**Background**

We lease robot grinding cells to shops that repair turbine blades. Each cell has a blade magazine, belt grinders and one robot that carries the blade or tool between them. Leased arms run two shifts in metal dust. They get driven into their end stops by new operators, and they move to another customer about once a year. We need a floor-mounted six-axis robot arm to build into 800 cells a year. The control cabinet already exists.

**Goals**

- Payload of 20 kg at the flange, with moments up to 44 N·m about the fourth and fifth axes and 22 N·m about the sixth.
- Reach of 1,813 mm from the base's turning axis to the wrist centre, to suit the cell's layout.
- At least 150°/s on the three main axes. At least 300°/s on the three wrist axes, also when they move together.
- At least 300° of turn at the base, and at least 100° of wrist tilt each way with the tool changer fitted.
- Return to a taught point within ±0.1 mm at the flange.
- After a crash into a stop, or when cables wear out, a yard fitter puts the arm right with hand tools in a day, without lifting it off the floor.

**Constraints**

- No more than 300 kg with its equipment, for the yard's hoist.
- It bolts to the floor under the cell's raised deck with four M16 anchors on a 300 mm square.
- The tool side is ISO 9409-1-50-4-M6. Our pneumatic changer needs four switched air lines and a sensor cable.
- The cabinet supplies 200 V three-phase servo power, 24 V and 6 bar air. Average draw is 1,000 W.
- Grinding dust must stay out of gears, bearings and electrics.
- Cost aim: €17,000 per arm without the cabinet.

## Design

## What the blade cell asks of each joint

The arm's worst pose is stretched out level. Its reach is 150 mm from the turning axis (J1) to the shoulder (J2), 790 mm to the elbow (J3), then √(860² + 150²) = 873 mm to the wrist centre. That makes 1,813 mm.

The flange lies 100 mm further on, so the payload alone loads J2 with 20 × 9.81 × 1.763 = 346 N·m. The links add an estimated 850 N·m. J2 therefore has to hold about 1,200 N·m before anything accelerates. J3 holds an estimated 394 N·m.

## Where the mass and the motors go

| Choice | Taken | Rejected, and why |
|---|---|---|
| Elbow drive | motor and reducer at the elbow | Rod linkage from the shoulder: motor and reducer cost J2 only 11.7 × 9.81 × 0.79 = 91 N·m, while the rods add joints in the grit and limit folding |
| J2 weight | larger reducer, no balancer | Spring balancer for half the load: 600 N·m on a 100 mm crank is a 6 kN spring with two more exposed joints |
| J5 and J6 motors | inside the forearm | Motors behind the elbow: two nested shafts along the forearm. The chosen place costs J3 3.45 × 9.81 × 0.61 = 21 N·m |
| J4 gearing | three spur stages round a hollow spindle | A fourth bought reducer, a hollow one: the cost aim decides, because J4 needs far less torque than J1 to J3 |
| Tool hoses | one outside conduit | Through the wrist: the tool changer closes the flange's 50 mm passage |

The J4 line lies 150 mm above J3. This leaves about 12 mm between the hood over the J3 motor and the cap behind the J4 spindle, so the harness enters the spindle from behind.

## One beam, held from one side

The lower arm is a hollow ductile-iron beam, about 141 × 101 mm with 8 mm walls, so I ≈ 9.8 × 10⁶ mm⁴. Under the payload its bending lowers the flange by F(1,763³ − 973³)/3EI ≈ 0.18 mm. The same section in aluminium would give 0.43 mm. Stiffness decides for iron here.

Past the elbow every kilogram loads both J2 and J3 and has to be swung on each cycle, which draws power. The elbow and forearm castings are therefore aluminium; the small wrist head stays ductile iron.

## Torque and speed, axis by axis

| Axis | Needs | Motor × ratio | Rated / peak | Top speed |
|---|---|---|---|---|
| J1 | acceleration only | 12 × 126 = 1,510 N·m | 980 / 2,450 | 195°/s |
| J2 | about 1,200 | 12 × 145.6 = 1,750 | 1,225 / 3,060 | 175°/s |
| J3 | about 394 | 4 × 125 = 500 | 412 / 1,030 | 180°/s |
| J4 | 44 | 4 × 64.9 = 259 | 110 / 190 | 360°/s |
| J5 | 44 | 1.9 × 85 = 161 before losses | 60 / 120 | 360°/s |
| J6 | 22 | 1.3 × 61.5 = 80 before losses | 40 / 60 | 550°/s |

J1 to J3 use cycloidal reducers, which are also the joint bearings.

The J5 hypoid pair slides a lot. At a slow stroke it passes on an estimated 42% of the torque, which leaves 161 × 0.42 = 68 N·m. That is why J5 has a 600 W motor and J6 a 400 W one.

Tilting J5 also turns J6's gears. At full J5 speed this takes 60 × 34 = 2,040 rpm of J6's 6,000, and 386°/s remain for J6.

## Joints that survive an emergency stop

At J3, eight M10 screws at 28 kN on a 28 mm radius hold 8 × 28 × 0.15 × 0.028 = 0.94 kN·m by friction. An emergency stop brings 2,060 N·m. Four 12 mm spring pins on a 39 mm radius carry it, at 13 kN each. That presses the aluminium with 13,200/(12 × 14) = 79 MPa, so the casting must be ordered as A356-T6, which yields at about 165 MPa. A steel ring under the screw heads spreads their load on the aluminium.

At J2, fifteen M12 screws share an emergency stop's 6,125 N·m, five times the rating as at J3. Each needs about 48 kN of preload at a friction of 0.15; class 12.9 gives about 70 kN.

J1 to J3 end on stop posts of 42CrMo4, 24 mm thick, in bored sockets. The J2 post sees 3,060/0.170 = 18 kN at its head, about 30 mm above its socket, which is roughly 400 MPa, or 570 MPa with the arm's weight on top. Quenched and tempered, as it must be ordered, the steel yields at 750 MPa, so the post holds the drive's peak torque. A crash at speed bends it, and one screw releases it. All three posts are alike. Each must still stop the stretched arm at top speed with 20 kg while it bends; that energy has to be worked out and crash-tested, and may ask for thicker posts in wider sockets.

## A wrist that folds past its own forearm

The head is held from one side. The bare flange's corner sweeps √(100² + 37.5²) = 107 mm about J5, and the forearm's left half stops 112 mm short of that axis. The bare wrist can therefore turn ±180°. The tool changer reaches further, so the controller stops at ±120° with it on.

## How 800 a year are made

| Pieces | Material | Process, and what it asks |
|---|---|---|
| Base | cast iron | sand casting, milled; draft, 3 mm stock on faces |
| Turret, lower arm, wrist head, bearing block | ductile iron | sand casting, milled; three holes, later bored to 40 mm, support the beam's core |
| Elbow casing, gearbox cover, forearm, two covers | aluminium A356 | sand casting, milled; hollow shapes need cores, the elbow casing a T6 heat treatment |
| Spur gears and toothed shafts | 16MnCr5 | turned, hobbed, case-hardened, J4's also ground; run-out beside the teeth |
| Spindle, stop posts | 42CrMo4 | turned; the posts from quenched and tempered bar |
| Pipes, rings, nose, flange | C45 | turned |
| Drive case, pedestal, motor adapter | 6061-T6 | milled |
| Guard, valve box, lid; tray | DC01, 1.5 mm | laser, bent; laser only |
| Cable cover and brackets; connector plate | S355, 3 mm; 6 mm | laser, bent; laser, tapped |
| Encoder caps | PC | injection moulding, 1,600 of each size a year |
| Three flat gaskets, stop buffers | NBR | laser-cut sheet; sawn tube |

Motors, reducers, hypoid and bevel sets, bearings, seals, valves, sockets and the tool changer are bought. J1 and J2 use one type of motor, J3 and J4 another.

## Cables that wind and twist

The harness lies in a slack turn on a tray in the base. Its 1,000 mm, up to the top of a pipe with a 59 mm bore, take up the ±170° of J1. It then hangs in a loop to the lower arm, and arches in a second loop to the elbow. The branch for the wrist motors goes through the J4 spindle, where ±200° in 608 mm twist it by 329° a metre. The cables' rating for that must be checked, and both windings need a life test.

The tool's four air tubes and sensor cable run in 1,050 mm of conduit round the wrist. A split grommet and a split gland close the two bores against dust.

## Assembly and the yard

1. Base with its stop, pipe, J1 reducer, centre gear, turret and J1 motor.
2. J2 reducer and motor, lower arm with its stops, J3 reducer, elbow casing and J3 motor.
3. Countershafts into the elbow. The forearm and wrist are built and shimmed on a bench, then slid in with the spindle and the gearbox cover.
4. J4 motor, tool side and valve box.
5. Harnesses, connector plate, covers, then grease and oil.

Two M16 eyebolts, good for 500 kg each on slings at 45°, lift the folded arm. That holds only for a pull in the ring's own plane, so shims under the collars set each tightened ring in line with its sling; the model shows them crosswise. M10 ones carry 170 kg each, too little if the 257 kg hang unevenly. Even crosswise, the shoulder's ring stays 4.5 mm clear of the screw in the J2 stop post; 12 mm nearer the lower arm, the two would hit. Each geared room has its own filler and drain. The main harness is replaced whole.

## Verdict against the brief

- **Payload and moments:** missed narrowly, by estimate. At the flange, J3 holds 394 of 412 N·m. At the full 44 N·m the load sits 124 mm further out and adds 24 N·m, so J3 needs about 418. J2 is almost at its rating too. Both need testing. The wrist must lose at least 1 kg, which takes 1 × 9.81 × 0.873 = 8.6 N·m off J3, leaving about 410, and eases J2. That is too close to 412 to trust estimated masses, so the finished parts must be weighed; if either joint is still over its rating, both need larger reducers.
- **Reach:** met, 1,813 mm.
- **Speed:** met. The slowest main axis makes 175°/s, and the wrist axes make at least 360°/s together.
- **Base turn:** met, 340°.
- **Wrist tilt:** ±120° with the changer by the controller's limits; whether the conduit's loop follows to both ends is to be tested.
- **±0.1 mm:** to be tested. Play in the three J4 meshes adds up to 0.0019 rad, or 0.19 mm at a flange tilted square to J4 when the load reverses. J1's spur mesh adds 0.12 mm at full stretch, and the reducers' own play comes on top. Taught points are therefore approached from one side.
- **Mass:** met, 257 kg by estimate.
- **Anchors, supplies:** met, with four 18 mm holes on a 300 mm square and connections for 200 V, 24 V and 6 bar.
- **Air lines, sensor cable:** met; two 5/2 valves switch the four tubes.
- **Tool face:** met for bolts, pin and bore; missed on the outside, which is 80 mm, not the standard's 63 mm. The adapter's own screws need that width: may it stay, since the changer centres in the bore?
- **1,000 W average, dust:** to be tested. The conduit has no guide along the forearm and may snag, so one must be added there.
- **One-day repair:** missed for now. Until the stop posts' energy is worked out and crash-tested, a crash at top speed may damage more than a post. The repair itself is to be tested too.
- **Cost:** not costed. The J4 spur train, motor types used twice, like stop posts and sand castings serve it, but the arm must be priced against the €17,000 before release.

I haven't yet put the stop posts' proof, the lighter wrist or the conduit's guide into the model below. All three hold up its release, and so do the missing price and the open question about the tool face.

design.py (build123d, millimetres) builds the pieces and their assembly, and ends with product, the parts list, where each made piece names the folder of its shop programs. Its other words: bodies: what moves as one, the first standing still; joins: how the copies of a body hold; joints: a tree, each at 0 in the pose drawn; loops: pins that close a linkage; couples: gears, screws, belts and cables; order: each copy with the way it comes from, and how far; show: about six seconds of the product at work; stands: false if it is held, hung or bolted down; mounted: what a wall, door or bench holds; along: threaded on before the wire is fixed; yearly: how many are made in a year; spec: the ratings, loads, sizes and flows of such a product; drives: what moves each axis; tools: tool points with their payload; harnesses: wires and cables with their ends, holds and runs, cut to length; tolerances: datums, sizes and fits that matter, by piece. Part 1 of 5:

FILE: design.py
"""Six-axis industrial robot arm, 20 kg payload and 1813 mm reach, dressed for blade grinding."""

from collections import defaultdict, namedtuple
from contextlib import contextmanager
from functools import cache
from math import acos, atan2, ceil, copysign, cos, degrees, dist, hypot, pi, radians, sin, sqrt, tan

from build123d import *


# ---------------------------------------------------------------- axes and pose
J2_X, J2_Z = 150, 525
ARM_LENGTH = 790
ELBOW_RISE = 150
FOREARM_LENGTH = 860
FLANGE_DROP = 100
ARM_LEAN, FOREARM_DIP = 1, 15.7

BASE = Location()
ARM = Pos(J2_X, 0, J2_Z) * Rot(0, ARM_LEAN, 0)  # on J2, z toward J3
ELBOW = ARM * Pos(0, 0, ARM_LENGTH) * Rot(0, FOREARM_DIP - ARM_LEAN, 0) * Pos(0, 0, ELBOW_RISE)  # over J3, x along J4
HEAD = ELBOW * Pos(FOREARM_LENGTH, 0, 0) * Rot(0, -FOREARM_DIP, 0)  # on the wrist centre, the flange toward -z

# ---------------------------------------------------------------- shop standards
DRAFT = 1.5
STOCK = 3  # on the machined faces of castings
LEAD_IN = 0.5
SEAL_TAPER, SEAL_LEADS = 20, {"ring bore": 2.5, "seal seat": 1, "seal track": 2}  # the lead-ins that rubber slides over: degrees, and their lengths
SEAL_SPARE = 0.3  # a shaft seal's seat is this much deeper than the seal, DIN 3760
GASKET, GASKET_SHEET = 0.4, 0.5  # as squeezed, and as cut
CORD, THIN_CORD, SQUEEZED = 2.5, 1.5, 0.78  # O-rings, and the depth of their room in cords
LOCK_WASHER, END_WASHER = 0.7, 3
SLIP, BONDED = 0.04, 0.06  # a pilot or shaft, or a bonded pipe, is this much under its bore
TIGHT = 0.04  # a pressed shaft is this much over its bore
N7, K5 = 0.02, 0.01  # a bearing's seat is this much under its outer ring, its shaft this much over its inner ring
K7 = 0.005  # the lighter fit of a thin deep-groove bearing, which has little play to lose
G5, H7 = 0.01, 0.02  # a shaft or a close pilot is this much under what slides on it, a seat this much over an outer ring that slides in it
NIP = 0.2  # a ring that is clamped stands this much proud of its seat
SHIM = 0.3  # picked at assembly from 0.1 to 0.5, which sets the mounting distance of a hypoid or bevel gear
DOWEL_PLAY, DOWEL_ZONE = 0.02, 0.03  # the hole that a dowel slides into is reamed this much over it; the circle within which a close hole lies
CLOCKING_PLAY = 0.06  # a piece that a pilot centres has its dowel holes this much over the dowels
MARK_DEPTH = 0.8
PITCH = {3: 0.5, 4: 0.7, 5: 0.8, 6: 1, 8: 1.25, 10: 1.5, 12: 1.75, 16: 2}
CLEAR = {3: 3.4, 4: 4.5, 5: 5.5, 6: 6.6, 8: 9, 10: 11, 12: 13.5, 16: 18}
CAP_HEAD = {3: (5.5, 2.5), 4: (7, 3), 5: (8.5, 4), 6: (10, 5), 8: (13, 6), 10: (16, 8), 12: (18, 10)}  # ISO 4762: head, key
PLUG_D, PLUG_PITCH = 10, 1  # DIN 908 M10x1

Holes = namedtuple("Holes", "kind d depth places")  # kind: drill, ream, tap, tap through, port, sink, cone, bore, seat, ring bore, seal seat
Facing = namedtuple("Facing", "place length width")
Mark = namedtuple("Mark", "place length")  # a notch along the place's x; the two of a joint line up at its zero
Gear = namedtuple("Gear", "module teeth thinned", defaults=[0.05])  # thinned: what comes off each tooth for backlash, in modules
LAPPED = 0.02  # a pair that a gear works laps together after hardening
GROUND = 0.03


def on_top(x, y, z):
    return Pos(x, y, z)


def on_bottom(x, y, z):
    return Pos(x, y, z) * Rot(180, 0, 0)


def on_right(x, y, z):
    """A place on a face that looks toward -y, the lower arm's side; its own x and y are x and z."""
    return Plane((x, y, z), (1, 0, 0), (0, -1, 0)).location


def on_left(x, y, z):
    return Plane((x, y, z), (-1, 0, 0), (0, 1, 0)).location


def on_front(x, y, z):
    return Plane((x, y, z), (0, 1, 0), (1, 0, 0)).location


def on_rear(x, y, z):
    return Plane((x, y, z), (0, -1, 0), (-1, 0, 0)).location


def polar(radius, angle):
    return radius * cos(radians(angle)), radius * sin(radians(angle))


def spaced(count, first=0):
    return [first + 360 * k / count for k in range(count)]


def ring(place, radius, angles):
    return [place * Pos(*polar(radius, a)) for a in angles]


def raised(places, height):
    return [p * Pos(0, 0, height) for p in places]


def turned_over(places):
    return [p * Rot(180, 0, 0) for p in places]


def rectangle(u0, u1, v0, v1, radius=0):
    return [(u0, v0, radius), (u1, v0, radius), (u1, v1, radius), (u0, v1, radius)]


def ring_seat(place, bore, cord):
    """The room for an O-ring round a pilot or bearing, at the mouth of its bore."""
    return Holes("bore", round(bore + 2.7 * cord, 1), SQUEEZED * cord, [place])


def under_ring(place, d, depth):
    """A seat that starts under the room of a thin O-ring."""
    return Holes("seat", d, depth - SQUEEZED * THIN_CORD, raised([place], -SQUEEZED * THIN_CORD))


def seal_seat(place, d, width):
    """The seat of a shaft seal, which is pressed in from the place down to a shoulder."""
    return Holes("seal seat", d, width + SEAL_SPARE, [place])


def seal_lead(kind):
    """The width and the length of a lead-in for rubber."""
    return SEAL_LEADS[kind] * tan(radians(SEAL_TAPER)), SEAL_LEADS[kind]


def spot_faces(places, height, d=18):
    """Flat seats for the sealing rings of plugs, or for other heads."""
    return Holes("bore", d, height, raised(places, height))


def centres(a, b):
    return a.module * (a.teeth + b.teeth) / 2


def meeting(p, p_reach, q, q_reach):
    """The axis that lies at two centre distances from the axes p and q, left of the way from p to q."""
    span = dist(p, q)
    turn = acos((span**2 + p_reach**2 - q_reach**2) / (2 * span * p_reach)) + atan2(q[1] - p[1], q[0] - p[0])
    return p[0] + p_reach * cos(turn), p[1] + p_reach * sin(turn)


# ---------------------------------------------------------------- servo motors
Motor = namedtuple("Motor", "side corner length flange pilot pilot_length bolt_circle bolt shaft shaft_length key end_screw")
LARGE = Motor(130, 34, 220, 12, 110, 6, 145, 8, 24, 55, 8, 6)  # J1, J2
MEDIUM = Motor(90, 15, 172, 11, 80, 3, 100, 6, 14, 30, 5, 4)  # J3, J4
SMALL = Motor(60, 12, 106, 6, 50, 3, 70, 4, 11, 24, 4, 4)  # J6
LONG = SMALL._replace(length=124)
Cap = namedtuple("Cap", "skirt height dome_length dome_width dome_corner dome_taper screws")
CAPS = {LARGE: Cap(11, 44, 90, 90, 22, 6, tuple(polar(54, a) for a in spaced(4))), MEDIUM: Cap(17, 34, 65, 82, 13, 2, tuple((x, y) for x in (-39.5, 39.5) for y in (-20, 20)))}
CAP_WALL = 2.5
Socket = namedtuple("Socket", "d across back height reach")  # thread, place on the motor's side, and where the cable leaves the angled plug
POWER, ENCODER = Socket(23, -12, 62, 20, 42), Socket(12, 16, 24, 16, 30)

# ---------------------------------------------------------------- base
FOOT, FOOT_THICK, ANCHOR_SQUARE = 343, 24, 300  # under the cell's raised deck
DRUM_R, DRUM_WALL, BASE_TOP, BASE_CEILING = 166, 12, 222, 194
PANEL_X, PANEL_Z, PANEL_THICK = -196, 98, 6  # connector plate
PANEL_OUTLINE, PANEL_WINDOW, PANEL_SEAT = rectangle(-118, 118, -74, 74, 6), rectangle(-99, 99, -60, 60, 12), on_rear(PANEL_X + GASKET, 0, PANEL_Z)
PIPE_D, PIPE_BORE, PIPE_FOOT, PIPE_TOP = 65, 59, 202, 341
J1_CARRIER_R, J1_CARRIER_ANGLES = 71, [a + b for a in spaced(3, 60) for b in (-20, 0, 20)]
J1_STOP = on_top(150, 0, BASE_TOP - 2)
STOP_D, STOP_SOCKET, STOP_BOSS = 24, 25, 44  # each stop post stands in a bored socket
J1_GREASE_WAY = (-12, 69)
J1_OUTLET = on_left(J1_GREASE_WAY[0], DRUM_R - 2, 200)
ANCHORS = [on_top(x * ANCHOR_SQUARE / 2, y * ANCHOR_SQUARE / 2, FOOT_THICK - 2) for x in (-1, 1) for y in (-1, 1)]
FIXTURE = [on_bottom(x, y, 0) for x in (-114, 114) for y in (-154, 154)]  # hold the casting on the mill, outside the wiring room
PANEL_SCREWS = [(u, v) for u in (-108, -36, 36, 108) for v in (-67, 67)] + [(-108, 0), (108, 0)]
BASE_EARTH = PANEL_SEAT * Pos(-84, -46, -28)  # on a lug in the window's corner
TRAY_R, TRAY_SCREW_R, TRAY_TOP = 157, 148, 7  # the tray that closes the wiring room from below, and on which the harness's slack turn slides
TRAY_SCREWS = [Rot(0, 0, a) * on_bottom(TRAY_SCREW_R, 0, TRAY_TOP) for a in spaced(3)]
BASE_CUTS = {
    "fixture holes": Holes("drill", CLEAR[8], FOOT_THICK, FIXTURE),
    "fixture sinks": Holes("cone", 25, 12.5, FIXTURE),
    "foot": Facing(on_bottom(-15, 0, 0), FOOT + 40, FOOT + 10),
    "tray spots": spot_faces(TRAY_SCREWS, STOCK, 20),
    "tray threads": Holes("tap", 5, 12, TRAY_SCREWS),
    "top": Facing(on_top(0, 0, BASE_TOP), 220, 220),
    "reducer pilot": Holes("seat", 176, 3, [on_top(0, 0, BASE_TOP)]),
    "pipe seat": Holes("seat", PIPE_D, BASE_TOP - 3 - PIPE_FOOT, [on_top(0, 0, BASE_TOP - 3)]),
    "reducer threads": Holes("tap", 12, 22, ring(on_top(0, 0, BASE_TOP - 3), J1_CARRIER_R, J1_CARRIER_ANGLES)),
    "anchor spots": Holes("bore", 32, 3, raised(ANCHORS, 3)),
    "anchor holes": Holes("drill", CLEAR[16], FOOT_THICK - 2, turned_over(raised(ANCHORS, 2 - FOOT_THICK))),
    "stop spot": spot_faces([J1_STOP], 4, 34),
    "stop socket": Holes("seat", STOP_D, STOP_SOCKET, [J1_STOP]),
    "stop thread": Holes("tap", 8, 16, raised([J1_STOP], -STOP_SOCKET)),
    "grease way": Holes("drill", 8, BASE_TOP - 3 - J1_OUTLET.position.Z, [on_top(*J1_GREASE_WAY, BASE_TOP - 3)]),
    "outlet spot": spot_faces([J1_OUTLET], 3),
    "grease outlet": Holes("port", PLUG_D, J1_OUTLET.position.Y - J1_GREASE_WAY[1] + 5, [J1_OUTLET]),
    "J1 mark": Mark(on_top(11 - DRUM_R, 0, BASE_TOP - 3), 20),
    "panel face": Facing(PANEL_SEAT * Pos(0, -10), 270, 190),
    "panel threads": Holes("tap", 5, 11, [PANEL_SEAT * Pos(p) for p in PANEL_SCREWS]),
    "earth spot": spot_faces([BASE_EARTH], STOCK, 26),
    "earth thread": Holes("tap", 6, 12, [BASE_EARTH]),
}

# ---------------------------------------------------------------- turret
TABLE_R, TABLE_FOOT, TABLE_TOP, STOP_LUG_FOOT = 143, 277, 338, 232
J1_PINION, J1_WHEEL = Gear(2, 26), Gear(2, 89)
J1_MOTOR = on_top(0, centres(J1_PINION, J1_WHEEL), 352)
J1_CASE_R, J1_CASE_ANGLES = 116.5, [-8, 8, 24, 133, 153, 173, 196, 246, 261, 276, 287]
TABLE_SEAT, TABLE_SPOT, TABLE_WASHER = TABLE_TOP - STOCK, 22, 2
TABLE_BOLTS = ring(on_top(0, 0, TABLE_SEAT), J1_CASE_R, J1_CASE_ANGLES)
OPEN_BOLTS, OVERHUNG_BOLTS = TABLE_BOLTS[:7], TABLE_BOLTS[7:]
SIDE_CUTTER = 12  # the seats under the shoulder are flats that it mills from the side
J1_SEAL_SEAT = on_bottom(0, 0, 330)
COLLAR_TOP, DOME_CEILING, DOME_TOP, GROMMET_D = TABLE_TOP + 4, PIPE_TOP + 4, PIPE_TOP + 11, 50  # a collar backs the seal, and a dome closes the cable pipe
SHOULDER_R, SHOULDER_RIM, WALL_Y = 128, -132, -75
J2_MOTOR = on_left(J2_X, -35, J2_Z)
J2_SEAT = on_right(J2_X, -90, J2_Z)
J2_CASE_R = 102
J2_SUN, J2_PLANET, J2_PINS, J2_GEARS = Gear(1.5, 13), Gear(1.5, 47), 40, (14, 24)  # the reducer's first stage, and where it lies over the seat
J2_INPUT_LENGTH = J2_MOTOR.position.Y - J2_SEAT.position.Y + J2_GEARS[1]
LIFT_EYE = on_top(-156, 44, 325)
GUARD_SCREWS = [on_top(-104, -9, TABLE_TOP), on_top(-14, -57, COLLAR_TOP)]
PIPE_REACH = 68
PIPE_BRACKET = Rot(0, 0, -15) * on_top(-PIPE_REACH, 0, TABLE_TOP)  # holds the harness on the J1 axis
POST_SCREWS = ring(PIPE_BRACKET, 9, (90, 270))
SADDLE_SCREWS = [on_top(x, -52, TABLE_TOP) for x in (-67, -49)]
TABLE_TIE = on_top(92, 76, TABLE_TOP)
GUARD_BOLT = on_right(16, WALL_Y - 4, 475)
GUARD_PAD = on_left(GUARD_BOLT.position.X, -45, GUARD_BOLT.position.Z)
J1_INLET = on_right(62, -143, 305)
PINION_DRAIN = on_left(0, 185, 290)
SHOULDER_EYE = on_top(J2_X + 15, -50, J2_Z + SHOULDER_R + 12)  # clear of the J2 stop post; with the eyebolt on the lifting pad, two crossed slings straddle the folded robot
SHOULDER_PLUGS = ring(J2_MOTOR * Pos(0, 0, -2), 82, (90, 180))
TURRET_CUTS = {
    "underside": Holes("bore", 256, STOCK + 2, [on_bottom(0, 0, TABLE_FOOT - STOCK - 2)]),
    "reducer pilot": Holes("seat", 199, 16, [on_bottom(0, 0, TABLE_FOOT)]),
    "gear room": Holes("bore", 190, 25, [on_bottom(0, 0, TABLE_FOOT + 16)]),
    "bearing seat": Holes("seat", 100 - K7, 10, [on_bottom(0, 0, 318)]),
    "bearing relief": Holes("bore", 92, 2, [on_bottom(0, 0, 328)]),
    "seal seat": seal_seat(J1_SEAL_SEAT, 85, 8),
    "grommet hole": Holes("bore", GROMMET_D, DOME_TOP - DOME_CEILING, [on_bottom(0, 0, DOME_CEILING)]),
    "gate pad": Facing(on_left(0, 185, TABLE_FOOT + 12), 50, 30),
    "table spots": spot_faces(OPEN_BOLTS, 2 * STOCK, TABLE_SPOT),
    "table holes": Holes("drill", CLEAR[10], TABLE_SEAT - TABLE_FOOT, turned_over(raised(TABLE_BOLTS, TABLE_FOOT - TABLE_SEAT))),
    "J1 motor pad": Facing(J1_MOTOR, 140, 140),
    "J1 motor pilot": Holes("seat", LARGE.pilot, LARGE.pilot_length + SQUEEZED * CORD, [J1_MOTOR]),
    "pinion room": Holes("bore", 62, 61, raised([J1_MOTOR], -7)),
    "J1 motor threads": Holes("tap", 8, 15, ring(J1_MOTOR, LARGE.bolt_circle / 2, spaced(4, 45))),
    "eye spots": spot_faces([LIFT_EYE, SHOULDER_EYE], 3, 36),
    "eye threads": Holes("tap", 16, 30, [LIFT_EYE, SHOULDER_EYE]),
    "bracket threads": Holes("tap", 6, 10, GUARD_SCREWS + POST_SCREWS + SADDLE_SCREWS + [TABLE_TIE]),
    "shoulder rim": Facing(on_right(J2_X, SHOULDER_RIM, J2_Z), 264, 264),
    "J2 flange room": Holes("bore", 224, 42, raised([J2_SEAT], 42)),
    "J2 pilot": Holes("ring bore", 186, 36, [J2_SEAT]),
    "J2 threads": Holes("tap", 10, 17.5, ring(J2_SEAT, J2_CASE_R, spaced(12, 15))),
    "J2 motor pad": Facing(J2_MOTOR, 140, 140),
    "J2 motor pilot": Holes("bore", LARGE.pilot, 19, [J2_MOTOR]),
    "J2 motor ring": ring_seat(J2_MOTOR, LARGE.pilot, CORD),
    "J2 motor threads": Holes("tap", 8, 11.5, ring(J2_MOTOR, LARGE.bolt_circle / 2, spaced(4, 45))),
    "plug spots": Holes("bore", 16, 5, raised([J1_INLET, GUARD_BOLT], 5)),
    "J1 grease inlet": Holes("port", PLUG_D, 78, [J1_INLET]),
    "pinion drain": Holes("port", PLUG_D, 42, [PINION_DRAIN]),
    "guard hole": Holes("drill", CLEAR[6], 34, [GUARD_BOLT]),
    "J2 grease ports": Holes("port", PLUG_D, 21, SHOULDER_PLUGS),
    "rim thread": Holes("tap", 6, 10, [Rot(0, 0, 246) * on_front(TABLE_R, 0, 291)]),
    "J1 mark": Mark(on_bottom(-156, 0, STOP_LUG_FOOT), 10),
    "J2 mark": Mark(on_right(J2_X + SHOULDER_R - 4, SHOULDER_RIM, J2_Z), 10),
}

# ---------------------------------------------------------------- lower arm
ARM_INNER, ARM_OUTER, ARM_HALF, ARM_WALL = -137, -238, 72, 8
HUB_RIM, RECESS_FLOOR, CROWN, CROWN_R = -207, -156, -185, 80
J2_FACE, J3_FACE = on_left(0, -133, 0), on_left(0, -125, ARM_LENGTH)
HUB_PATTERN = [polar(62, a + b) for a in spaced(3, 30) for b in (-28.5, -9.5, 9.5, 28.5)] + [polar(38, a) for a in spaced(3, 30)]
HUB_BOLTS = [on_right(u, RECESS_FLOOR, v) for u, v in HUB_PATTERN]
HUB_PORTS = [(0, 0), polar(60, 210)]
HUB_PLUGS = [on_right(u, RECESS_FLOOR, v) for u, v in HUB_PORTS]
CROWN_PLUGS = [on_right(0, CROWN + 1, ARM_LENGTH + v) for v in (0, 35)]
J3_CASE_R = 73.5
COVER_SCREWS = [on_right(x, ARM_OUTER, z) for x in (-42, 42) for z in (212, 600)]
COVER_SPARES = [on_right(x, ARM_OUTER, z) for x in (-42, 42) for z in (233, 579)]
ARM_STOPS = [on_left(-25, -125, 168), on_left(0, -125, ARM_LENGTH - 105)]
CORE_HOLES = [on_left(0, ARM_INNER, z) for z in (270, 430, 590)]
TOOLING = [on_right(x, RECESS_FLOOR - 2, 78) for x in (-50, 50)]  # jacking threads
ARM_CUTS = {
    "tooling holes": Holes("tap through", 10, 21, TOOLING),
    "shoulder pilot": Holes("seat", 160, 4, [J2_FACE]),
    "elbow face": Facing(J3_FACE * Pos(0, -22), 170, 215),
    "stop face": Facing(ARM_STOPS[0], STOP_BOSS + 6, STOP_BOSS + 6),
    "elbow pilot": Holes("ring bore", 133, 20, [J3_FACE]),
    "elbow threads": Holes("tap", 6, 13, ring(J3_FACE, J3_CASE_R, spaced(16, 11.25))),
    "stop sockets": Holes("seat", STOP_D, STOP_SOCKET, ARM_STOPS),
    "stop threads": Holes("tap", 8, 16, raised(ARM_STOPS, -STOP_SOCKET)),
    "core holes": Holes("bore", 40, ARM_WALL, CORE_HOLES),
    "bolt face": Holes("bore", 148, 3, [on_right(0, RECESS_FLOOR - 3, 0)]),
    "hub holes": Holes("drill", CLEAR[12], 19, HUB_BOLTS),
    "hub ports": Holes("port", PLUG_D, 19, HUB_PLUGS),
    "crown spots": spot_faces(CROWN_PLUGS, 1),
    "crown ports": Holes("port", PLUG_D, 12, CROWN_PLUGS),
    "cover threads": Holes("tap through", 8, ARM_WALL, COVER_SCREWS),
    "spare threads": Holes("tap through", 6, ARM_WALL, COVER_SPARES),
    "J2 mark": Mark(on_left(SHOULDER_R - 4, ARM_INNER, 0), 10),
}

# ---------------------------------------------------------------- elbow casing and J4 gears
CASING_SIDE, HOOD_END = -78, 105
GEARBOX_REAR, GEARBOX_FLOOR, GEARBOX_SPLIT, GEARBOX_FRONT, GEARBOX_TOP = 125, 142, 205, 221, 92
GEARBOX = [(-80, -45, 12), (-45, -108, 12), (98, -108, 12), (152, -48, 12), (152, 60, 12), (95, 64, 20), (42, 86, 12), (-36, 86, 12), (-80, 38, 12)]
GEAR_ROOM = [(-72, -32, 20), (-28, -80, 20), (34, -94, 20), (90, -94, 20), (137, -44, 20), (137, 40, 20), (66, 46, 20), (32, 73, 20), (-30, 73, 20), (-72, 30, 20)]
GEARBOX_SCREWS = [(-67, -48), (-36, -96), (25, -101), (96, -97), (144, -44), (140, 51), (72, 60), (20, 79.5), (-32, 79), (-71, 37)]
GEARBOX_DOWELS = [(-52, -74), (108, 53)]
J4_PINION, J4_WHEEL, J4_LAST, J4_RING = Gear(1, 18, GROUND), Gear(1, 63, GROUND), Gear(1.5, 17, GROUND), Gear(1.5, 90, GROUND)
J4_MOTOR_PINION = J4_PINION._replace(thinned=0.07)  # two pilots in series place it, so its mesh has more backlash
J4_MOTOR_AXIS = (103, 12)
SECOND_AXIS = polar(centres(J4_LAST, J4_RING), -42)
FIRST_AXIS = meeting(J4_MOTOR_AXIS, centres(J4_PINION, J4_WHEEL), SECOND_AXIS, centres(J4_PINION, J4_WHEEL))
ADAPTER_THICK = 25
WAVE_ROOM = 1.5  # behind each countershaft's floating bearing
J4_SEAT, J4_REAR = on_rear(GEARBOX_REAR, *J4_MOTOR_AXIS), on_rear(GEARBOX_REAR, 0, 0)
REAR_CAP_R = 49.5
HOOD_FLOOR, J3_PAD = -40, 92
J3_CARRIER, J3_MOTOR = on_right(0, CASING_SIDE - 2, -ELBOW_RISE), on_left(0, HOOD_FLOOR + 2, -ELBOW_RISE)
J3_JOINT, J3_WALL, J3_INPUT_WAY, J3_BOLT_ROOM = J3_CARRIER * Pos(0, 0, -3), 19, 34, 74
J3_BOLTS, J3_DOWELS = ring(BASE, 28, spaced(8, 22.5)), ring(BASE, 39, spaced(4))  # the spring pins alone carry the 2060 N m of an emergency stop
J3_LEDGE = MEDIUM.pilot_length + SQUEEZED * CORD
J3_OUTLET = on_rear(-57, -52, -ELBOW_RISE)  # on the motor's side of the reducer; the grease goes in at the arm's crown
SIDE_PAD = on_right(160, CASING_SIDE - 3, -68)
TOP_PAD = [on_top(x, y, GEARBOX_TOP) for x in (150, 190) for y in (-24, 24)]
GEARBOX_PLUGS = [on_top(178, 105, 68), on_bottom(178, 62, -110)]  # filler and vent, drain
GEARBOX_GLASS = on_left(178, 154, 12)
ELBOW_CLAMP = on_right(166, CASING_SIDE - 2, -120) * Rot(0, 0, -34)
ELBOW_CLAMP_SCREWS = ring(ELBOW_CLAMP, 10, (90, 270))
HOOD_TOP = -67
HOOD_SCREWS = [on_left(84, HOOD_END, -98)]
DECK_SCREWS = [on_top(-24, -20, HOOD_TOP), on_top(-50, 30, HOOD_TOP)]  # tie mount, earth
CASING_CUTS = {
    "carrier face": Holes("bore", 128, STOCK + 1, raised([J3_CARRIER], STOCK + 1)),
    "carrier pilot": Holes("seat", 112, 3, [J3_CARRIER]),
    "clamp threads": Holes("tap", 6, 12, ELBOW_CLAMP_SCREWS),
    "input way": Holes("bore", J3_INPUT_WAY, J3_WALL, [J3_JOINT]),
    "carrier holes": Holes("drill", CLEAR[10], J3_WALL, [J3_JOINT * p for p in J3_BOLTS]),
    "carrier dowels": Holes("ream", 12, 14, [J3_JOINT * p for p in J3_DOWELS]),
    "J3 motor pad": Facing(J3_MOTOR, J3_PAD + 2, J3_PAD + 2),
    "J3 motor pilot": Holes("seat", MEDIUM.pilot, J3_LEDGE, [J3_MOTOR]),
    "J3 bolt room": Holes("bore", J3_BOLT_ROOM, J3_MOTOR.position.Y - J3_LEDGE - J3_WALL - J3_JOINT.position.Y, raised([J3_MOTOR], -J3_LEDGE)),
    "J3 motor threads": Holes("tap", 6, 13, ring(J3_MOTOR, MEDIUM.bolt_circle / 2, spaced(4, 45))),
    "hood thread": Holes("tap", 6, 12, HOOD_SCREWS),
    "deck threads": Holes("tap", 6, 14, DECK_SCREWS),
    "hood rear thread": Holes("tap through", 5, 7, [on_rear(-64, 65, -136)]),
    "side pad threads": Holes("tap", 6, 12, [SIDE_PAD * Pos(-12, v) for v in (-14, 14)]),
    "J3 mark": Mark(J3_CARRIER * Pos(-61, 0), 6),
    "J3 outlet spot": spot_faces([J3_OUTLET], 9),
    "J3 grease outlet": Holes("port", PLUG_D, 22, [J3_OUTLET]),
    "glass spot": spot_faces([GEARBOX_GLASS], 2),
    "glass port": Holes("port", PLUG_D, 21, [GEARBOX_GLASS]),
    "drain spot": spot_faces(GEARBOX_PLUGS[1:], 2),
    "drain port": Holes("port", PLUG_D, 19, GEARBOX_PLUGS[1:]),
    "rear cap face": Holes("bore", 113, STOCK, raised([J4_REAR], STOCK)),
    "J4 motor pad": Facing(J4_SEAT, 100, 100),
    "rear cap ring": ring_seat(J4_REAR, 85, THIN_CORD),
    "rear bearing seat": under_ring(J4_REAR, 85 - N7, 13),
    "spindle way": Holes("bore", 78, 4, raised([J4_REAR], -13)),
    "rear cap threads": Holes("tap", 5, 10, ring(J4_REAR, REAR_CAP_R, spaced(6, 30))),
    "adapter ring": ring_seat(J4_SEAT, 34, THIN_CORD),
    "adapter pilot": under_ring(J4_SEAT, 34, 17),
    "J4 motor threads": Holes("tap", 6, 11, ring(J4_SEAT, MEDIUM.bolt_circle / 2, spaced(4, 45))),
    "split face": Facing(on_front(GEARBOX_SPLIT, 36, -11), 244, 210),
    "countershaft seats": Holes("seat", 28, 8 + WAVE_ROOM, [on_front(GEARBOX_FLOOR, *p) for p in (FIRST_AXIS, SECOND_AXIS)]),
    "cover threads": Holes("tap", 5, 12, [on_front(GEARBOX_SPLIT, *p) for p in GEARBOX_SCREWS]),
    "dowel holes": Holes("ream", 6 + DOWEL_PLAY, 9, [on_front(GEARBOX_SPLIT, *p) for p in GEARBOX_DOWELS]),
    "top pad": Facing(on_top(168, 0, GEARBOX_TOP), 80, 80),
    "top threads": Holes("tap", 6, 12, TOP_PAD),
    "vent spot": Holes("bore", 20, 4, raised(GEARBOX_PLUGS[:1], 4)),
    "vent port": Holes("port", PLUG_D, 29, GEARBOX_PLUGS[:1]),
}
LID_CUTS = {
    "bearing seat": Holes("seal seat", 100 - N7, 25, [on_front(GEARBOX_FRONT, 0, 0)]),
    "spindle way": Holes("bore", 92, 4, [on_front(GEARBOX_FRONT - 25, 0, 0)]),
    "screw spots": Holes("bore", 10, 6, [on_front(GEARBOX_FRONT, *p) for p in GEARBOX_SCREWS]),
    "screw holes": Holes("drill", CLEAR[5], 10, [on_front(GEARBOX_FRONT - 6, *p) for p in GEARBOX_SCREWS]),
    "countershaft seats": Holes("seat", 28 - N7, 8, [on_rear(GEARBOX_SPLIT, *p) for p in (FIRST_AXIS, SECOND_AXIS)]),
    "countershaft reliefs": Holes("bore", 22, 1, [on_rear(GEARBOX_SPLIT + 8, *p) for p in (FIRST_AXIS, SECOND_AXIS)]),
    "dowel holes": Holes("ream", 6, 8, [on_rear(GEARBOX_SPLIT, *p) for p in GEARBOX_DOWELS]),
    "J4 mark": Mark(on_front(GEARBOX_FRONT, 0, 69) * Rot(0, 0, 90), 14),
}
LID_BOSS_D = 114

# ---------------------------------------------------------------- forearm and wrist drives
ROOT_X, ROOT_FACE, TUBE_R, TUBE_WALL = 223, 241, 64, 7
SPINDLE_BOLT_R = 48
WRIST_HALF, WRIST_END, NOTCH_X = 68, 922, 748
HEAD_FLAT, CHEEK_Y, GEAR_FLOOR, SEAM_Y, COVER_FLANGE, COVER_FACE = -46, -56, -68, -83, -90, -113
PARTITION_Y, MOTOR_SEAM = -62, 36
WRIST_SCREWS = [(x, z) for x in (540, 578, 644, 710, 776, 833, 892) for z in (-59, 59)] + [(517, -31), (517, 31)]
OIL_PORTS = [on_right(x, COVER_FACE + 3, z) for x in (655, 857) for z in (-35, 35)]  # drain, filler, drain, sight glass
SIDE_THREADS = [on_right(500, -74, z) for z in (-25, 25)]  # for the user's cable clamps
MOTOR_COVER_SCREWS = [(x, z) for x in (478, 560, 642, 724) for z in (-57, 57)]
SEAM = [(507, -40, 12), (528, -66, 12), (WRIST_END - 2, -66, 28), (WRIST_END - 2, 66, 28), (528, 66, 12), (507, 40, 12)]
OIL_ROOM = [(527, -30, 8), (545, -52, 8), (913, -52, 24), (913, 52, 24), (545, 52, 8), (527, 30, 8)]
MOTOR_SEAM_LINE, MOTOR_OPENING = rectangle(452, NOTCH_X - 2, -63, 63, 14), rectangle(462, 739, -51, 51, 6)
MOTOR_COVER_ROOM = rectangle(463, 736, -45, 45, 12)
WRIST_PINION, WRIST_IDLER, WRIST_GEAR = Gear(1, 24), Gear(1, 38), Gear(1, 34)
CASE_X, CASE_LENGTH = 610, 40
# High-ratio hypoid pairs with cylindrical pinions. inside, outside: the wheel's toothed ring; nose, run_out: where the pinion's thread ends, before the J5 axis
Hypoid = namedtuple("Hypoid", "starts teeth offset pitch_d inside outside nose run_out")
J5_HYPOID, J6_HYPOID = Hypoid(1, 60, 28, 15, 72, 96, 25, 46), Hypoid(2, 48, -21, 12, 50, 64, 8, 31)
HYPOID_MODULE, HYPOID_FLANK, HYPOID_PLAY = 1, 22.5, 0.01
SHAFT_Y, SHAFTS_Z, SHAFTS_HALF = -87, (J5_HYPOID.offset + J6_HYPOID.offset) / 2, (J5_HYPOID.offset - J6_HYPOID.offset) / 2
WRIST_MOTOR_AXES = [(-21, 17), (-21, -15)]  # J5, J6
IDLER_AXES = [meeting(motor, centres(WRIST_PINION, WRIST_IDLER), (SHAFT_Y, pair.offset), centres(WRIST_IDLER, WRIST_GEAR)) for motor, pair in zip(WRIST_MOTOR_AXES, (J5_HYPOID, J6_HYPOID))]
CASE_SCREWS, CASE_DOWELS = [(u, v) for u in (-28, 28) for v in (-43, 43)], [(-33, -35), (33, 35)]
PEDESTAL_X, PEDESTAL_SCREW = 675, 43
BLOCK_X, BLOCK_LENGTH, BLOCK_HALF, BLOCK_FLOOR = 777, 64, 45, GEAR_FLOOR + 2  # the hypoid pinions' bearing block
BLOCK_REAR, BLOCK_FRONT = BLOCK_X - BLOCK_LENGTH / 2, BLOCK_X + BLOCK_LENGTH / 2
BLOCK_SEAT = rectangle(BLOCK_REAR - 2, BLOCK_FRONT + 2, SHAFTS_Z - BLOCK_HALF - 3, SHAFTS_Z + BLOCK_HALF + 3, 6.5)
BLOCK_SCREWS, BLOCK_DOWELS = [(x, z) for x in (-8, 8) for z in (-39.5, 39.5)], (-22, 22)
J5_SEAT = on_right(FOREARM_LENGTH, GEAR_FLOOR, 0)
J5_RING_R, J5_BOSS = 45, on_left(FOREARM_LENGTH, HEAD_FLAT - 1, 0)
J5_WHEEL_HOLES = ring(BASE, 20.5, spaced(10))
J5_WHEEL_SCREWS, J5_WHEEL_DOWELS = J5_WHEEL_HOLES[1:5] + J5_WHEEL_HOLES[6:], J5_WHEEL_HOLES[::5]
J5_BEARING_WIDTH, J5_BEARING_FACE = 13, NIP - GEAR_FLOOR  # heights on the J5 axis count from the wrist centre
FOREARM_CUTS = {
    "root": Facing(on_rear(ROOT_X, 0, 0), 136, 136),
    "spindle pilot": Holes("seat", 114, ROOT_FACE - ROOT_X, [on_rear(ROOT_X, 0, 0)]),
    "spindle threads": Holes("tap", 8, 17, ring(on_rear(ROOT_FACE, 0, 0), SPINDLE_BOLT_R, spaced(8, 22.5))),
    "gear seam": Facing(on_right(712, SEAM_Y + GASKET, 0), 440, 140),
    "gear cover threads": Holes("tap", 5, 11, [on_right(x, SEAM_Y + GASKET, z) for x, z in WRIST_SCREWS]),
    "side spots": spot_faces(SIDE_THREADS, 2, 8),
    "side threads": Holes("tap", 4, 8, SIDE_THREADS),
    "J5 bearing seat": Holes("seat", 80 - N7, J5_BEARING_WIDTH - NIP, [J5_SEAT]),
    "J5 hub way": Holes("bore", 67, 8 + NIP, raised([J5_SEAT], NIP - J5_BEARING_WIDTH)),
    "J5 boss": Facing(J5_BOSS, 108, 108),
    "J5 seal seat": Holes("seal seat", 70, 7, [J5_BOSS]),
    "J5 ring threads": Holes("tap", 4, 12, ring(J5_SEAT, J5_RING_R, spaced(8, 22.5))),
    "case holes": Holes("drill", CLEAR[5], 6, [on_right(CASE_X + u, GEAR_FLOOR, v) for u, v in CASE_SCREWS]),
    "case dowels": Holes("ream", 4, PARTITION_Y - GEAR_FLOOR, [on_right(CASE_X + u, GEAR_FLOOR, v) for u, v in CASE_DOWELS]),
    "pedestal threads": Holes("tap through", 5, 12, [on_right(PEDESTAL_X, GEAR_FLOOR, SHAFTS_Z + z) for z in (-PEDESTAL_SCREW, PEDESTAL_SCREW)]),
    "pedestal dowel": Holes("ream", 4, 6, [on_right(PEDESTAL_X, GEAR_FLOOR, SHAFTS_Z)]),
    "block threads": Holes("tap through", 6, 10, [on_right(BLOCK_X + x, BLOCK_FLOOR, SHAFTS_Z + z) for x, z in BLOCK_SCREWS]),
    "block dowels": Holes("ream", 6, 6, [on_right(BLOCK_X + x, BLOCK_FLOOR, SHAFTS_Z) for x in BLOCK_DOWELS]),
    "motor seam": Facing(on_left(603, MOTOR_SEAM - GASKET, 0), 308, 140),
    "motor cover threads": Holes("tap", 5, 11, [on_left(x, MOTOR_SEAM - GASKET, z) for x, z in MOTOR_COVER_SCREWS]),
    "J4 mark": Mark(on_rear(ROOT_X, 0, TUBE_R - 1) * Rot(0, 0, 90), 6),
    "J5 mark": Mark(on_left(FOREARM_LENGTH + 48, HEAD_FLAT - 1, 0), 10),
}

# ---------------------------------------------------------------- wrist head
HEAD_R, HEAD_TOP, HEAD_FOOT, NOSE_END = 54, 50, -54, -92
NOSE_SCREW_R, FLANGE_SCREW_R, FLANGE_D, PASSAGE = 48.5, 30, 75, 50
BEVEL_PINION, BEVEL_WHEEL, BEVEL_FACE = Gear(2, 21, LAPPED), Gear(2, 38, LAPPED), 8
HUB_FLOOR, BEARINGS_END, HUB_END, BEVEL_BEARING_WIDTH = 42, 65, 70, 9  # the bevel shaft's two bearings stand back to back in the hub, whose bore then pilots the J5 wheel
BEVEL_SPACER = BEARINGS_END - HUB_FLOOR - 2 * BEVEL_BEARING_WIDTH
J6_BEARING_FOOT, J6_BEARING_TOP, FLANGE_TOP = -67, -59, -51  # the bearing lies wholly in the nose and on the flange
HEAD_SPIGOT, SPIGOT_END = (86 - SLIP, HEAD_FOOT - J6_BEARING_TOP), on_bottom(0, 0, J6_BEARING_TOP)  # pilots the nose and clamps the outer ring
HEAD_HUB = on_right(0, -HUB_END, 0)
WEB_SHIM = 0.5  # picked after the J5 shim, 0.01 thinner than the gap between hub and wheel, so that the wheel seats flat and still clamps the bearing
HEAD_PLUGS = [on_front(HEAD_R - 1.5, 0, 0), on_rear(1.5 - HEAD_R, 0, 0)]  # with the flange forward, the filler on top and the drain below
HEAD_BRACKET_SCREWS = [on_left(x, HEAD_R + 2, -39) for x in (-9, 9)]
HEAD_CUTS = {
    "spigot end": Facing(SPIGOT_END, 100, 100),
    "gear room": Holes("bore", 81, 30 - J6_BEARING_TOP, [SPIGOT_END]),
    "nose threads": Holes("tap", 4, 10.5, ring(on_bottom(0, 0, HEAD_FOOT), NOSE_SCREW_R, spaced(6))),
    "top": Facing(on_top(0, 0, HEAD_TOP), 100, 100),
    "seal seat": seal_seat(on_top(0, 0, HEAD_TOP), 68, 8),
    "pipe way": Holes("bore", 62, 12, [on_top(0, 0, HEAD_TOP - 8)]),
    "hub end": Facing(HEAD_HUB, 70, 70),
    "outer bearing seat": Holes("seat", 32 - K7, HUB_END - BEARINGS_END + BEVEL_BEARING_WIDTH, [HEAD_HUB]),
    "shaft way": Holes("bore", 27, BEVEL_SPACER, [on_right(0, BEVEL_BEARING_WIDTH - BEARINGS_END, 0)]),
    "wheel threads": Holes("tap", 5, 12.5, [HEAD_HUB * p for p in J5_WHEEL_SCREWS]),
    "wheel dowels": Holes("ream", 4, 7.5, [HEAD_HUB * p for p in J5_WHEEL_DOWELS]),
    "side pad": Facing(on_left(0, HEAD_R + 2, -10), 70, 96),
    "cap seat": Holes("seat", 50, 26, [on_left(0, HEAD_R + 2, 0)]),
    "pinion room": Holes("bore", 48, HUB_FLOOR - 30, [on_left(0, -30, 0)]),
    "inner bearing seat": Holes("seat", 32 - K7, BEVEL_BEARING_WIDTH, [on_left(0, -HUB_FLOOR, 0)]),
    "bracket threads": Holes("tap", 6, 10, HEAD_BRACKET_SCREWS),
    "filler spot": spot_faces(HEAD_PLUGS[:1], 2),
    "filler port": Holes("port", PLUG_D, 14, HEAD_PLUGS[:1]),
    "drain spot": spot_faces(HEAD_PLUGS[1:], 2),
    "drain port": Holes("port", PLUG_D, 14, HEAD_PLUGS[1:]),
    "J5 mark": Mark(on_right(0, HEAD_FLAT, HEAD_FOOT + 3) * Rot(0, 0, 90), 10),
}
HUB_SHOULDER, HUB_LEAD_IN = J5_BEARING_FACE - J5_BEARING_WIDTH, 0.8
HUB_STEPS = [(50 + K5, HUB_END, HUB_SHOULDER), (60, HUB_SHOULDER, -HEAD_FLAT)]  # the ground bearing seat and seal track: diameter, from, to

# ---------------------------------------------------------------- valve box
BOX_LENGTH, BOX_WIDTH, BOX_HEIGHT, LID_SKIRT, PLATE_THICK, BOX_SPACER = 338, 132, 99.5, 14, 6, 18
LID_GAP, LID_FOAM = 2, 3  # the lid's gasket, as squeezed and as cut
LID_GASKET = [rectangle(inset - BOX_LENGTH / 2, BOX_LENGTH / 2 - inset, inset - BOX_WIDTH / 2, BOX_WIDTH / 2 - inset, corner) for inset, corner in ((0.3, 1), (8, 3))]  # its outline and window
BOX = on_top(221, 0, GEARBOX_TOP + BOX_SPACER + PLATE_THICK)  # under the middle of its floor
BOX_BOLTS = [Pos(p.position.X - BOX.position.X, p.position.Y) for p in TOP_PAD]
PILLARS = [Pos(x, y) for x in (-154, 154) for y in (-52, 52)]
VALVES, VALVE_SCREWS = Pos(62, 8), [Pos(0, y) for y in (-30, 30)]
VALVE_INLETS, VALVE_OUTLETS = (10, -10), (21, 7, -7, -21)
BOARD, BOARD_LENGTH, BOARD_WIDTH, BOARD_THICK, BOARD_LIFT = Pos(-116, 20), 60, 60, 1.6, 6
BOARD_SCREWS = [Pos(x, y) for x in (-25, 25) for y in (-25, 25)]
AIR_INLETS = [on_right(x, -BOX_WIDTH / 2, z) for x, z in ((-54, 48), (-12, 62))]
SIGNAL_INLET, SILENCERS, CONDUIT_OUTLET = on_right(-124, -BOX_WIDTH / 2, 46), [on_rear(-BOX_LENGTH / 2, y, 28) for y in (17, 38)], on_front(BOX_LENGTH / 2, 0, 32)

# ---------------------------------------------------------------- sheet steel
THIN, COVER_SHEET, BRACKET_SHEET = 1.5, 3, 3
GUARD_TOP, GUARD_KNEE, GUARD_REAR, GUARD_FRONT, GUARD_SIDE = 541, 462, -94, 39, GUARD_PAD.position.Y
COVER_DEPTH, BRACKET_BEND = 32, 15.5
TIE_SLOTS, TIE_PITCHES = (131, 154, 264, 559, 661, 687), (32, 32, 21, 21, 21, 21)
PANEL = on_rear(PANEL_X, 0, PANEL_Z)
Housing = namedtuple("Housing", "place length columns rows")  # heavy-duty sockets, far enough apart for their levers and a finger
PANEL_SOCKETS = {"Power socket": Housing(Pos(-72, 0), 93, 4, 10), "Panel socket": Housing(Pos(0, 10), 73, 6, 7)}  # sizes 16B and 10B
SOCKET_SCREWS = {housing: [Pos(u, side * (housing.length / 2 + 5)) for u in (-16, 16) for side in (-1, 1)] for housing in PANEL_SOCKETS.values()}
SOCKET_THREADS = [housing.place * p for housing, places in SOCKET_SCREWS.items() for p in places]
BATTERY, BATTERY_SCREWS = Pos(72, 20), [Pos(0, v) for v in (-35, 35)]
PANEL_AIR, PANEL_EARTH, PANEL_BRACKET = [Pos(36, -40), Pos(58, -40)], Pos(-36, -50), [Pos(u, -52) for u in (-9, 9)]
EARTH_BAR, BAR_WAYS, BAR_PITCH, BAR_HEIGHT, BAR_FOOT = on_bottom(-36, 10, 0), 12, 6, 12, 2.5  # on the plate's inner side
BAR_SCREWS = [Pos(0, v) for v in (-43, 43)]

# ---------------------------------------------------------------- turned pieces
Turned = namedtuple("Turned", "start outside inside sealed", defaults=[()])  # steps (diameter, the height at which it ends) along z; sealed: the edges (diameter, height) that a shaft seal slides over
CABLE_PIPE = Turned(PIPE_FOOT, [(PIPE_D - BONDED, PIPE_TOP)], [(PIPE_BORE, PIPE_TOP)], [(PIPE_D - BONDED, PIPE_TOP)])
CENTRE_GEAR = Turned(297, [(182, 315)], [(84, 315)])
J1_PINION_BLANK = Turned(-55, [(56, -35), (40, -8)], [(24, -8)])
STOP_POST = Turned(-STOP_SOCKET, [(STOP_D - SLIP, 28), (STOP_D + 3, 31)], [(CLEAR[8], 31)])  # bears the drive's peak torque; after a crash at speed it is bent, and is replaced
CLAMP_RING = Turned(0, [(J3_BOLT_ROOM - 1, 5)], [(J3_INPUT_WAY, 5)])  # under the J3 carrier's screws: their 28 kN each, at 50 N m, press the casing with 90 MPa
J4_PINION_BLANK = Turned(-57, [(20, -45), (15, -33), (24, -5)], [(CLEAR[4], -30), (14, -5)])
FIRST_SHAFT = Turned(134, [(12 + K5, 142), (14 + TIGHT, 156), (15, 160), (20, 172), (15, 205), (12 - G5, 213)], [])
SECOND_SHAFT = Turned(134, [(12 + K5, 142), (14 + TIGHT, 171), (28.5, 191), (16, 205), (12 - G5, 213)], [])
COUNTER_WHEEL = Turned(0, [(65, 10)], [(14, 10)])
RING_GEAR = Turned(173, [(138, 190), (78, 196)], [(64, 196)])  # shrunk on, which alone holds twice the peak torque; the key clocks it
SPINDLE_SPACER = Turned(138, [(70, 173)], [(64.2, 173)])  # lapped to length at assembly, which sets the preload of the J4 bearings
SPINDLE = Turned(99, [(55, 110), (60, 122), (57, 125.5), (60 - G5, 141), (64 - SLIP, 173), (64 + TIGHT, 196.5), (70 + K5, 212), (80, 231), (113.85, ROOT_FACE)], [(PASSAGE, ROOT_FACE)], [(55, 99), (80, 212)])
REAR_SEAL, GLAND_THREAD = 24, (25, 1.5)
REAR_SEAL_MOUTH = REAR_SEAL - 8 - SEAL_SPARE
REAR_CAP = Turned(0, [(112, 5), (89, 36)], [(82, REAR_SEAL_MOUTH), (70, REAR_SEAL), (62, 28), (GLAND_THREAD[0], 36)], [(70, REAR_SEAL_MOUTH)])  # with its gland it closes the spindle's bore
WRIST_PINION_BLANK = Turned(-24, [(26, -15), (18, -5)], [(11, -5)])
IDLER_BLANK = Turned(-10.8, [(18, -5), (40, 5), (18, 10.8)], [(12, 10.8)])
SHAFT_JOINT, TAPER_WIDTH = BLOCK_REAR - 11, 11.75
DRIVE_SHAFT = Turned(605, [(36, 615), (17.5, 673), (15 + K5, 680), (14.8, SHAFT_JOINT)], [(0, SHAFT_JOINT - 22), (10, SHAFT_JOINT)])
HYPOID_SHANK = [(10 - 0.02, SHAFT_JOINT), (15, BLOCK_REAR), (15 - G5, BLOCK_REAR + TAPER_WIDTH), (14.8, BLOCK_FRONT - TAPER_WIDTH), (15 + K5, BLOCK_FRONT), (20, BLOCK_FRONT + 3)]
BEARING_RING = Turned(0, [(100, 5)], [(74, 5)])
NOSE = Turned(NOSE_END, [(2 * HEAD_R, HEAD_FOOT - NIP)], [(85, NOSE_END + 7 + SEAL_SPARE), (81, J6_BEARING_FOOT), (86 + H7, HEAD_FOOT - SQUEEZED * THIN_CORD), (90, HEAD_FOOT - NIP)], [(85, NOSE_END)])
FLANGE_GROOVE = FLANGE_TOP - 3.5  # the middle of the O-ring's groove, inside the bevel wheel's skirt
FLANGE = Turned(-FLANGE_DROP, [(FLANGE_D, J6_BEARING_FOOT), (70 - G5, FLANGE_GROOVE - 1), (67.7, FLANGE_GROOVE + 1), (70 - G5, FLANGE_TOP)], [(PASSAGE, FLANGE_TOP)], [(FLANGE_D, J6_BEARING_FOOT)])
WRIST_PIPE = Turned(-34, [(55 - BONDED, HEAD_TOP)], [(PASSAGE, HEAD_TOP)], [(55 - BONDED, HEAD_TOP)])
TOOL_ADAPTER = Turned(-118, [(80, -FLANGE_DROP), (PASSAGE - SLIP, 4 - FLANGE_DROP)], [(31.5, -112), (24, 4 - FLANGE_DROP)])  # ISO 9409-1-50-4-M6
SPACER = Turned(0, [(16, BOX_SPACER)], [(8.5, BOX_SPACER)])
PILLAR = Turned(THIN, [(10, BOX_HEIGHT)], [])
CLINCH_NUT = Turned(-0.9, [(8.7, 0), (11, 4)], [(6, 4)])
STOP_BUFFER_D = STOP_D + 6

Key = namedtuple("Key", "width height length seat")  # DIN 6885 A; seat: its floor's distance from the axis
WHEEL_KEY, RING_KEY = Key(4, 4, 8, 4.5), Key(8, 5, 22, 29)
WHEEL_KEY_AT, RING_KEY_AT = (151, 166), 184.5
KEYWAYS = {"centre gear": (10, 45.3), "J1 pinion": (8, 15.3), "wheel": (4, 8.8), "ring gear": (8, 34.3), "wrist pinion": (4, 7.3)}  # width, top
SLEEVE_SLOT, SLEEVE_SLOT_AT = Key(MEDIUM.key, 8, 30, 5.5), -14
SPINDLE_HOLES = Holes("drill", CLEAR[8], 10, ring(on_top(0, 0, ROOT_FACE), SPINDLE_BOLT_R, spaced(8, 22.5)))
CROSS_PIN = Holes("ream", 3, 16, [on_front(8, 0, SHAFT_JOINT - 11)])
REAR_CAP_HOLES = Holes("drill", CLEAR[5], 5, ring(on_bottom(0, 0, 0), REAR_CAP_R, spaced(6, 30)))
CLAMP_HOLES = Holes("drill", 10.5, 5, raised(J3_BOLTS, 5))
RING_HOLES = Holes("sink", 4, 5, ring(on_top(0, 0, 5), J5_RING_R, spaced(8, 22.5)))

PILLAR_THREADS = Holes("tap", 4, 10, [on_top(0, 0, BOX_HEIGHT), on_bottom(0, 0, THIN)])
TOOL_FACE, TOOL_BOLT_R, ISO_R, J6_MARK = on_bottom(0, 0, -FLANGE_DROP), 31, 25, -45
ISO_FACE = on_bottom(0, 0, TOOL_ADAPTER.start)
CHANGER_SIDE, CONDUIT_D = Rot(0, 0, 50) * on_front(0, 0, 22), 30  # corrugated conduit NW 23
WRIST_WEB, WRIST_TONGUE, TONGUE_SLOPE = 40, 42, 45
CONDUIT_CLAMP, CLAMP_RISE = on_front(BRACKET_BEND, 0, WRIST_WEB) * Rot(-TONGUE_SLOPE, 0, 0) * Pos(0, 23) * Rot(0, 0, 50), 26
CLAMP_THREADS = Holes("tap", 5, 10, [on_bottom(0, y, 0) for y in (-11, 11)])
ARM_BUNDLE, WRIST_BUNDLE = 29, 14  # across, where the harness leaves the cable pipe and where it enters the spindle
PORT_LEVEL = 12
STAY_D, STAY_R, STAY_TOP = 8, 74, HEAD_BRACKET_SCREWS[0].position.Z + BRACKET_BEND  # the rod by which the wrist bracket keeps the changer's swivel still
NOSE_CUTS = {
    "counterbores": Holes("bore", 7.5, 22, ring(on_bottom(0, 0, NOSE_END), NOSE_SCREW_R, spaced(6))),
    "screw holes": Holes("drill", CLEAR[4], 16, ring(on_bottom(0, 0, NOSE_END + 22), NOSE_SCREW_R, spaced(6))),
    "J6 mark": Mark(on_bottom(0, 0, NOSE_END) * Rot(0, 0, J6_MARK) * Pos(HEAD_R - 3, 0), 10),
}
FLANGE_CUTS = {
    "counterbores": Holes("bore", 7.5, 28, ring(TOOL_FACE, FLANGE_SCREW_R, spaced(6))),
    "screw holes": Holes("drill", CLEAR[4], FLANGE_DROP + FLANGE_TOP - 28, ring(TOOL_FACE * Pos(0, 0, -28), FLANGE_SCREW_R, spaced(6))),
    "wheel dowel": Holes("ream", 4, 6, ring(on_top(0, 0, FLANGE_TOP), FLANGE_SCREW_R - 1, [90])),
    "tool threads": Holes("tap", 5, 10, ring(TOOL_FACE, TOOL_BOLT_R, spaced(6, 30))),
    "dowel hole": Holes("ream", 4, 6, ring(TOOL_FACE, TOOL_BOLT_R, [76])),
    "J6 mark": Mark(TOOL_FACE * Rot(0, 0, J6_MARK) * Pos(FLANGE_D / 2, 0), 6),
}
TOOL_ADAPTER_CUTS = {
    "counterbores": Holes("bore", 9.5, 6, ring(ISO_FACE, TOOL_BOLT_R, spaced(6, 30))),
    "screw holes": Holes("drill", CLEAR[5], 12, ring(ISO_FACE * Pos(0, 0, -6), TOOL_BOLT_R, spaced(6, 30))),
    "tool threads": Holes("tap", 6, 12, ring(ISO_FACE, ISO_R, spaced(4, 45))),
    "tool dowel": Holes("ream", 6, 7, ring(ISO_FACE, ISO_R, [0])),
    "flange dowel": Holes("ream", 4 + DOWEL_PLAY, 6.5, turned_over(FLANGE_CUTS["dowel hole"].places)),
}

# ---------------------------------------------------------------- milled pieces
ADAPTER_OUTLINE, ADAPTER_SPIGOT = rectangle(-45, 45, -45, 45, 8), (34 - G5, 4)
ADAPTER_CUTS = {
    "motor pilot": Holes("seat", MEDIUM.pilot, MEDIUM.pilot_length + SQUEEZED * CORD, [on_top(0, 0, ADAPTER_THICK)]),
    "pinion way": Holes("bore", 27, ADAPTER_THICK, [on_top(0, 0, ADAPTER_THICK - 4)]),
    "screw holes": Holes("drill", CLEAR[6], ADAPTER_THICK, ring(on_top(0, 0, ADAPTER_THICK), MEDIUM.bolt_circle / 2, spaced(4, 45))),
}
WRIST_MOTORS = [on_rear(CASE_X - CASE_LENGTH / 2, *WRIST_MOTOR_AXES[0]) * Rot(0, 0, 180), on_front(CASE_X + CASE_LENGTH / 2, *WRIST_MOTOR_AXES[1])]
CASE_BLOCK = rectangle(CASE_X - CASE_LENGTH / 2, CASE_X + CASE_LENGTH / 2, -50, 50)
CASE_FOOT = [(CASE_X + side * u, side * v, r) for side in (1, -1) for u, v, r in ((39, -50, 10), (39, -29, 3), (CASE_LENGTH / 2, -29, 5.5), (CASE_LENGTH / 2, 29, 5.5), (39, 29, 3), (39, 50, 10))]
CASE_POCKET, CASE_TOP, CASE_FLOOR = rectangle(CASE_X - 12, CASE_X + 12, -44, 44, 6.5), 12, -6
CASE_GROOVE, CASE_GROOVE_WIDTH = rectangle(CASE_X - 16, CASE_X + 16, -47, 47, 10), 2  # the middle line of the O-ring in the foot, which stands metal to metal on the forearm
IDLER_WINDOW = rectangle(CASE_X - 12.5, CASE_X + 12.5, -44, 44, 6.5)
CASE_CUTS = {
    "foot threads": Holes("tap through", 5, 8, [on_right(CASE_X + u, PARTITION_Y, v) for u, v in CASE_SCREWS]),
    "dowel holes": Holes("ream", 4 + DOWEL_PLAY, 8.5, [on_right(CASE_X + u, PARTITION_Y, v) for u, v in CASE_DOWELS]),
    "tie thread": Holes("tap", 6, 10, [on_left(CASE_X, CASE_TOP, -24)]),
}
for axis, seat, idler in zip(("J5", "J6"), WRIST_MOTORS, IDLER_AXES):
    CASE_CUTS |= {
        f"{axis} pilot": Holes("seat", SMALL.pilot, SMALL.pilot_length + SQUEEZED * CORD, [seat]),
        f"{axis} pinion way": Holes("bore", 28, 5.5, raised([seat], -3.5)),
        f"{axis} threads": Holes("tap", 4, 11, ring(seat, SMALL.bolt_circle / 2, spaced(4, 45))),
        f"{axis} idler pin": Holes("ream", 7.98, CASE_LENGTH + 1, [on_front(CASE_X + CASE_LENGTH / 2, *idler)]),  # a dowel reamer, for a press fit in both walls
    }
PEDESTAL_THICK, PEDESTAL_FOOT, PEDESTAL_HALF = 14, 10, 38.5
PEDESTAL = [(-48, 0, 1), (48, 0, 1), (48, PEDESTAL_FOOT, 1), (PEDESTAL_HALF, PEDESTAL_FOOT), (PEDESTAL_HALF, 34, 12), (-PEDESTAL_HALF, 34, 12), (-PEDESTAL_HALF, PEDESTAL_FOOT), (-48, PEDESTAL_FOOT, 1)]
PEDESTAL_CUTS = {
    "bearing seats": Holes("seat", 24, PEDESTAL_THICK, [on_top(u, GEAR_FLOOR - SHAFT_Y, PEDESTAL_THICK / 2) for u in (-SHAFTS_HALF, SHAFTS_HALF)]),  # the outer rings float
    "screw holes": Holes("drill", CLEAR[5], PEDESTAL_FOOT, [on_right(u, 0, 0) for u in (-PEDESTAL_SCREW, PEDESTAL_SCREW)]),
    "dowel hole": Holes("ream", 4, 6.5, [on_right(0, 0, 0)]),
}

# ---------------------------------------------------------------- bearing block
BLOCK_AXIS, BLOCK_SHOULDER, BLOCK_FOOT = BLOCK_FLOOR - SHAFT_Y, BLOCK_HALF - SHAFTS_HALF, 10
BLOCK_HEIGHT = BLOCK_AXIS + BLOCK_SHOULDER
BLOCK_STOCK = 2
BLOCK = [(-BLOCK_HALF - 0.6, -BLOCK_STOCK), (BLOCK_HALF + 0.6, -BLOCK_STOCK), (BLOCK_HALF - 0.6, BLOCK_HEIGHT, BLOCK_SHOULDER), (0.6 - BLOCK_HALF, BLOCK_HEIGHT, BLOCK_SHOULDER)]
BLOCK_LEDGES = [rectangle(*sorted((side * 34, side * 58)), -15, 15, 5.5) for side in (-1, 1)]
BLOCK_CUTS = {
    "foot": Facing(on_right(0, 0, 0), 96, 72),
    "shaft ways": Holes("drill", 16, BLOCK_LENGTH, [on_top(u, BLOCK_AXIS, BLOCK_LENGTH / 2) for u in (-SHAFTS_HALF, SHAFTS_HALF)]),
    "screw holes": Holes("drill", CLEAR[6], BLOCK_FOOT, [on_right(u, 0, w) for w, u in BLOCK_SCREWS]),
    "dowel holes": Holes("ream", 6 + DOWEL_PLAY, 10.5, [on_right(0, 0, w) for w in BLOCK_DOWELS]),
}
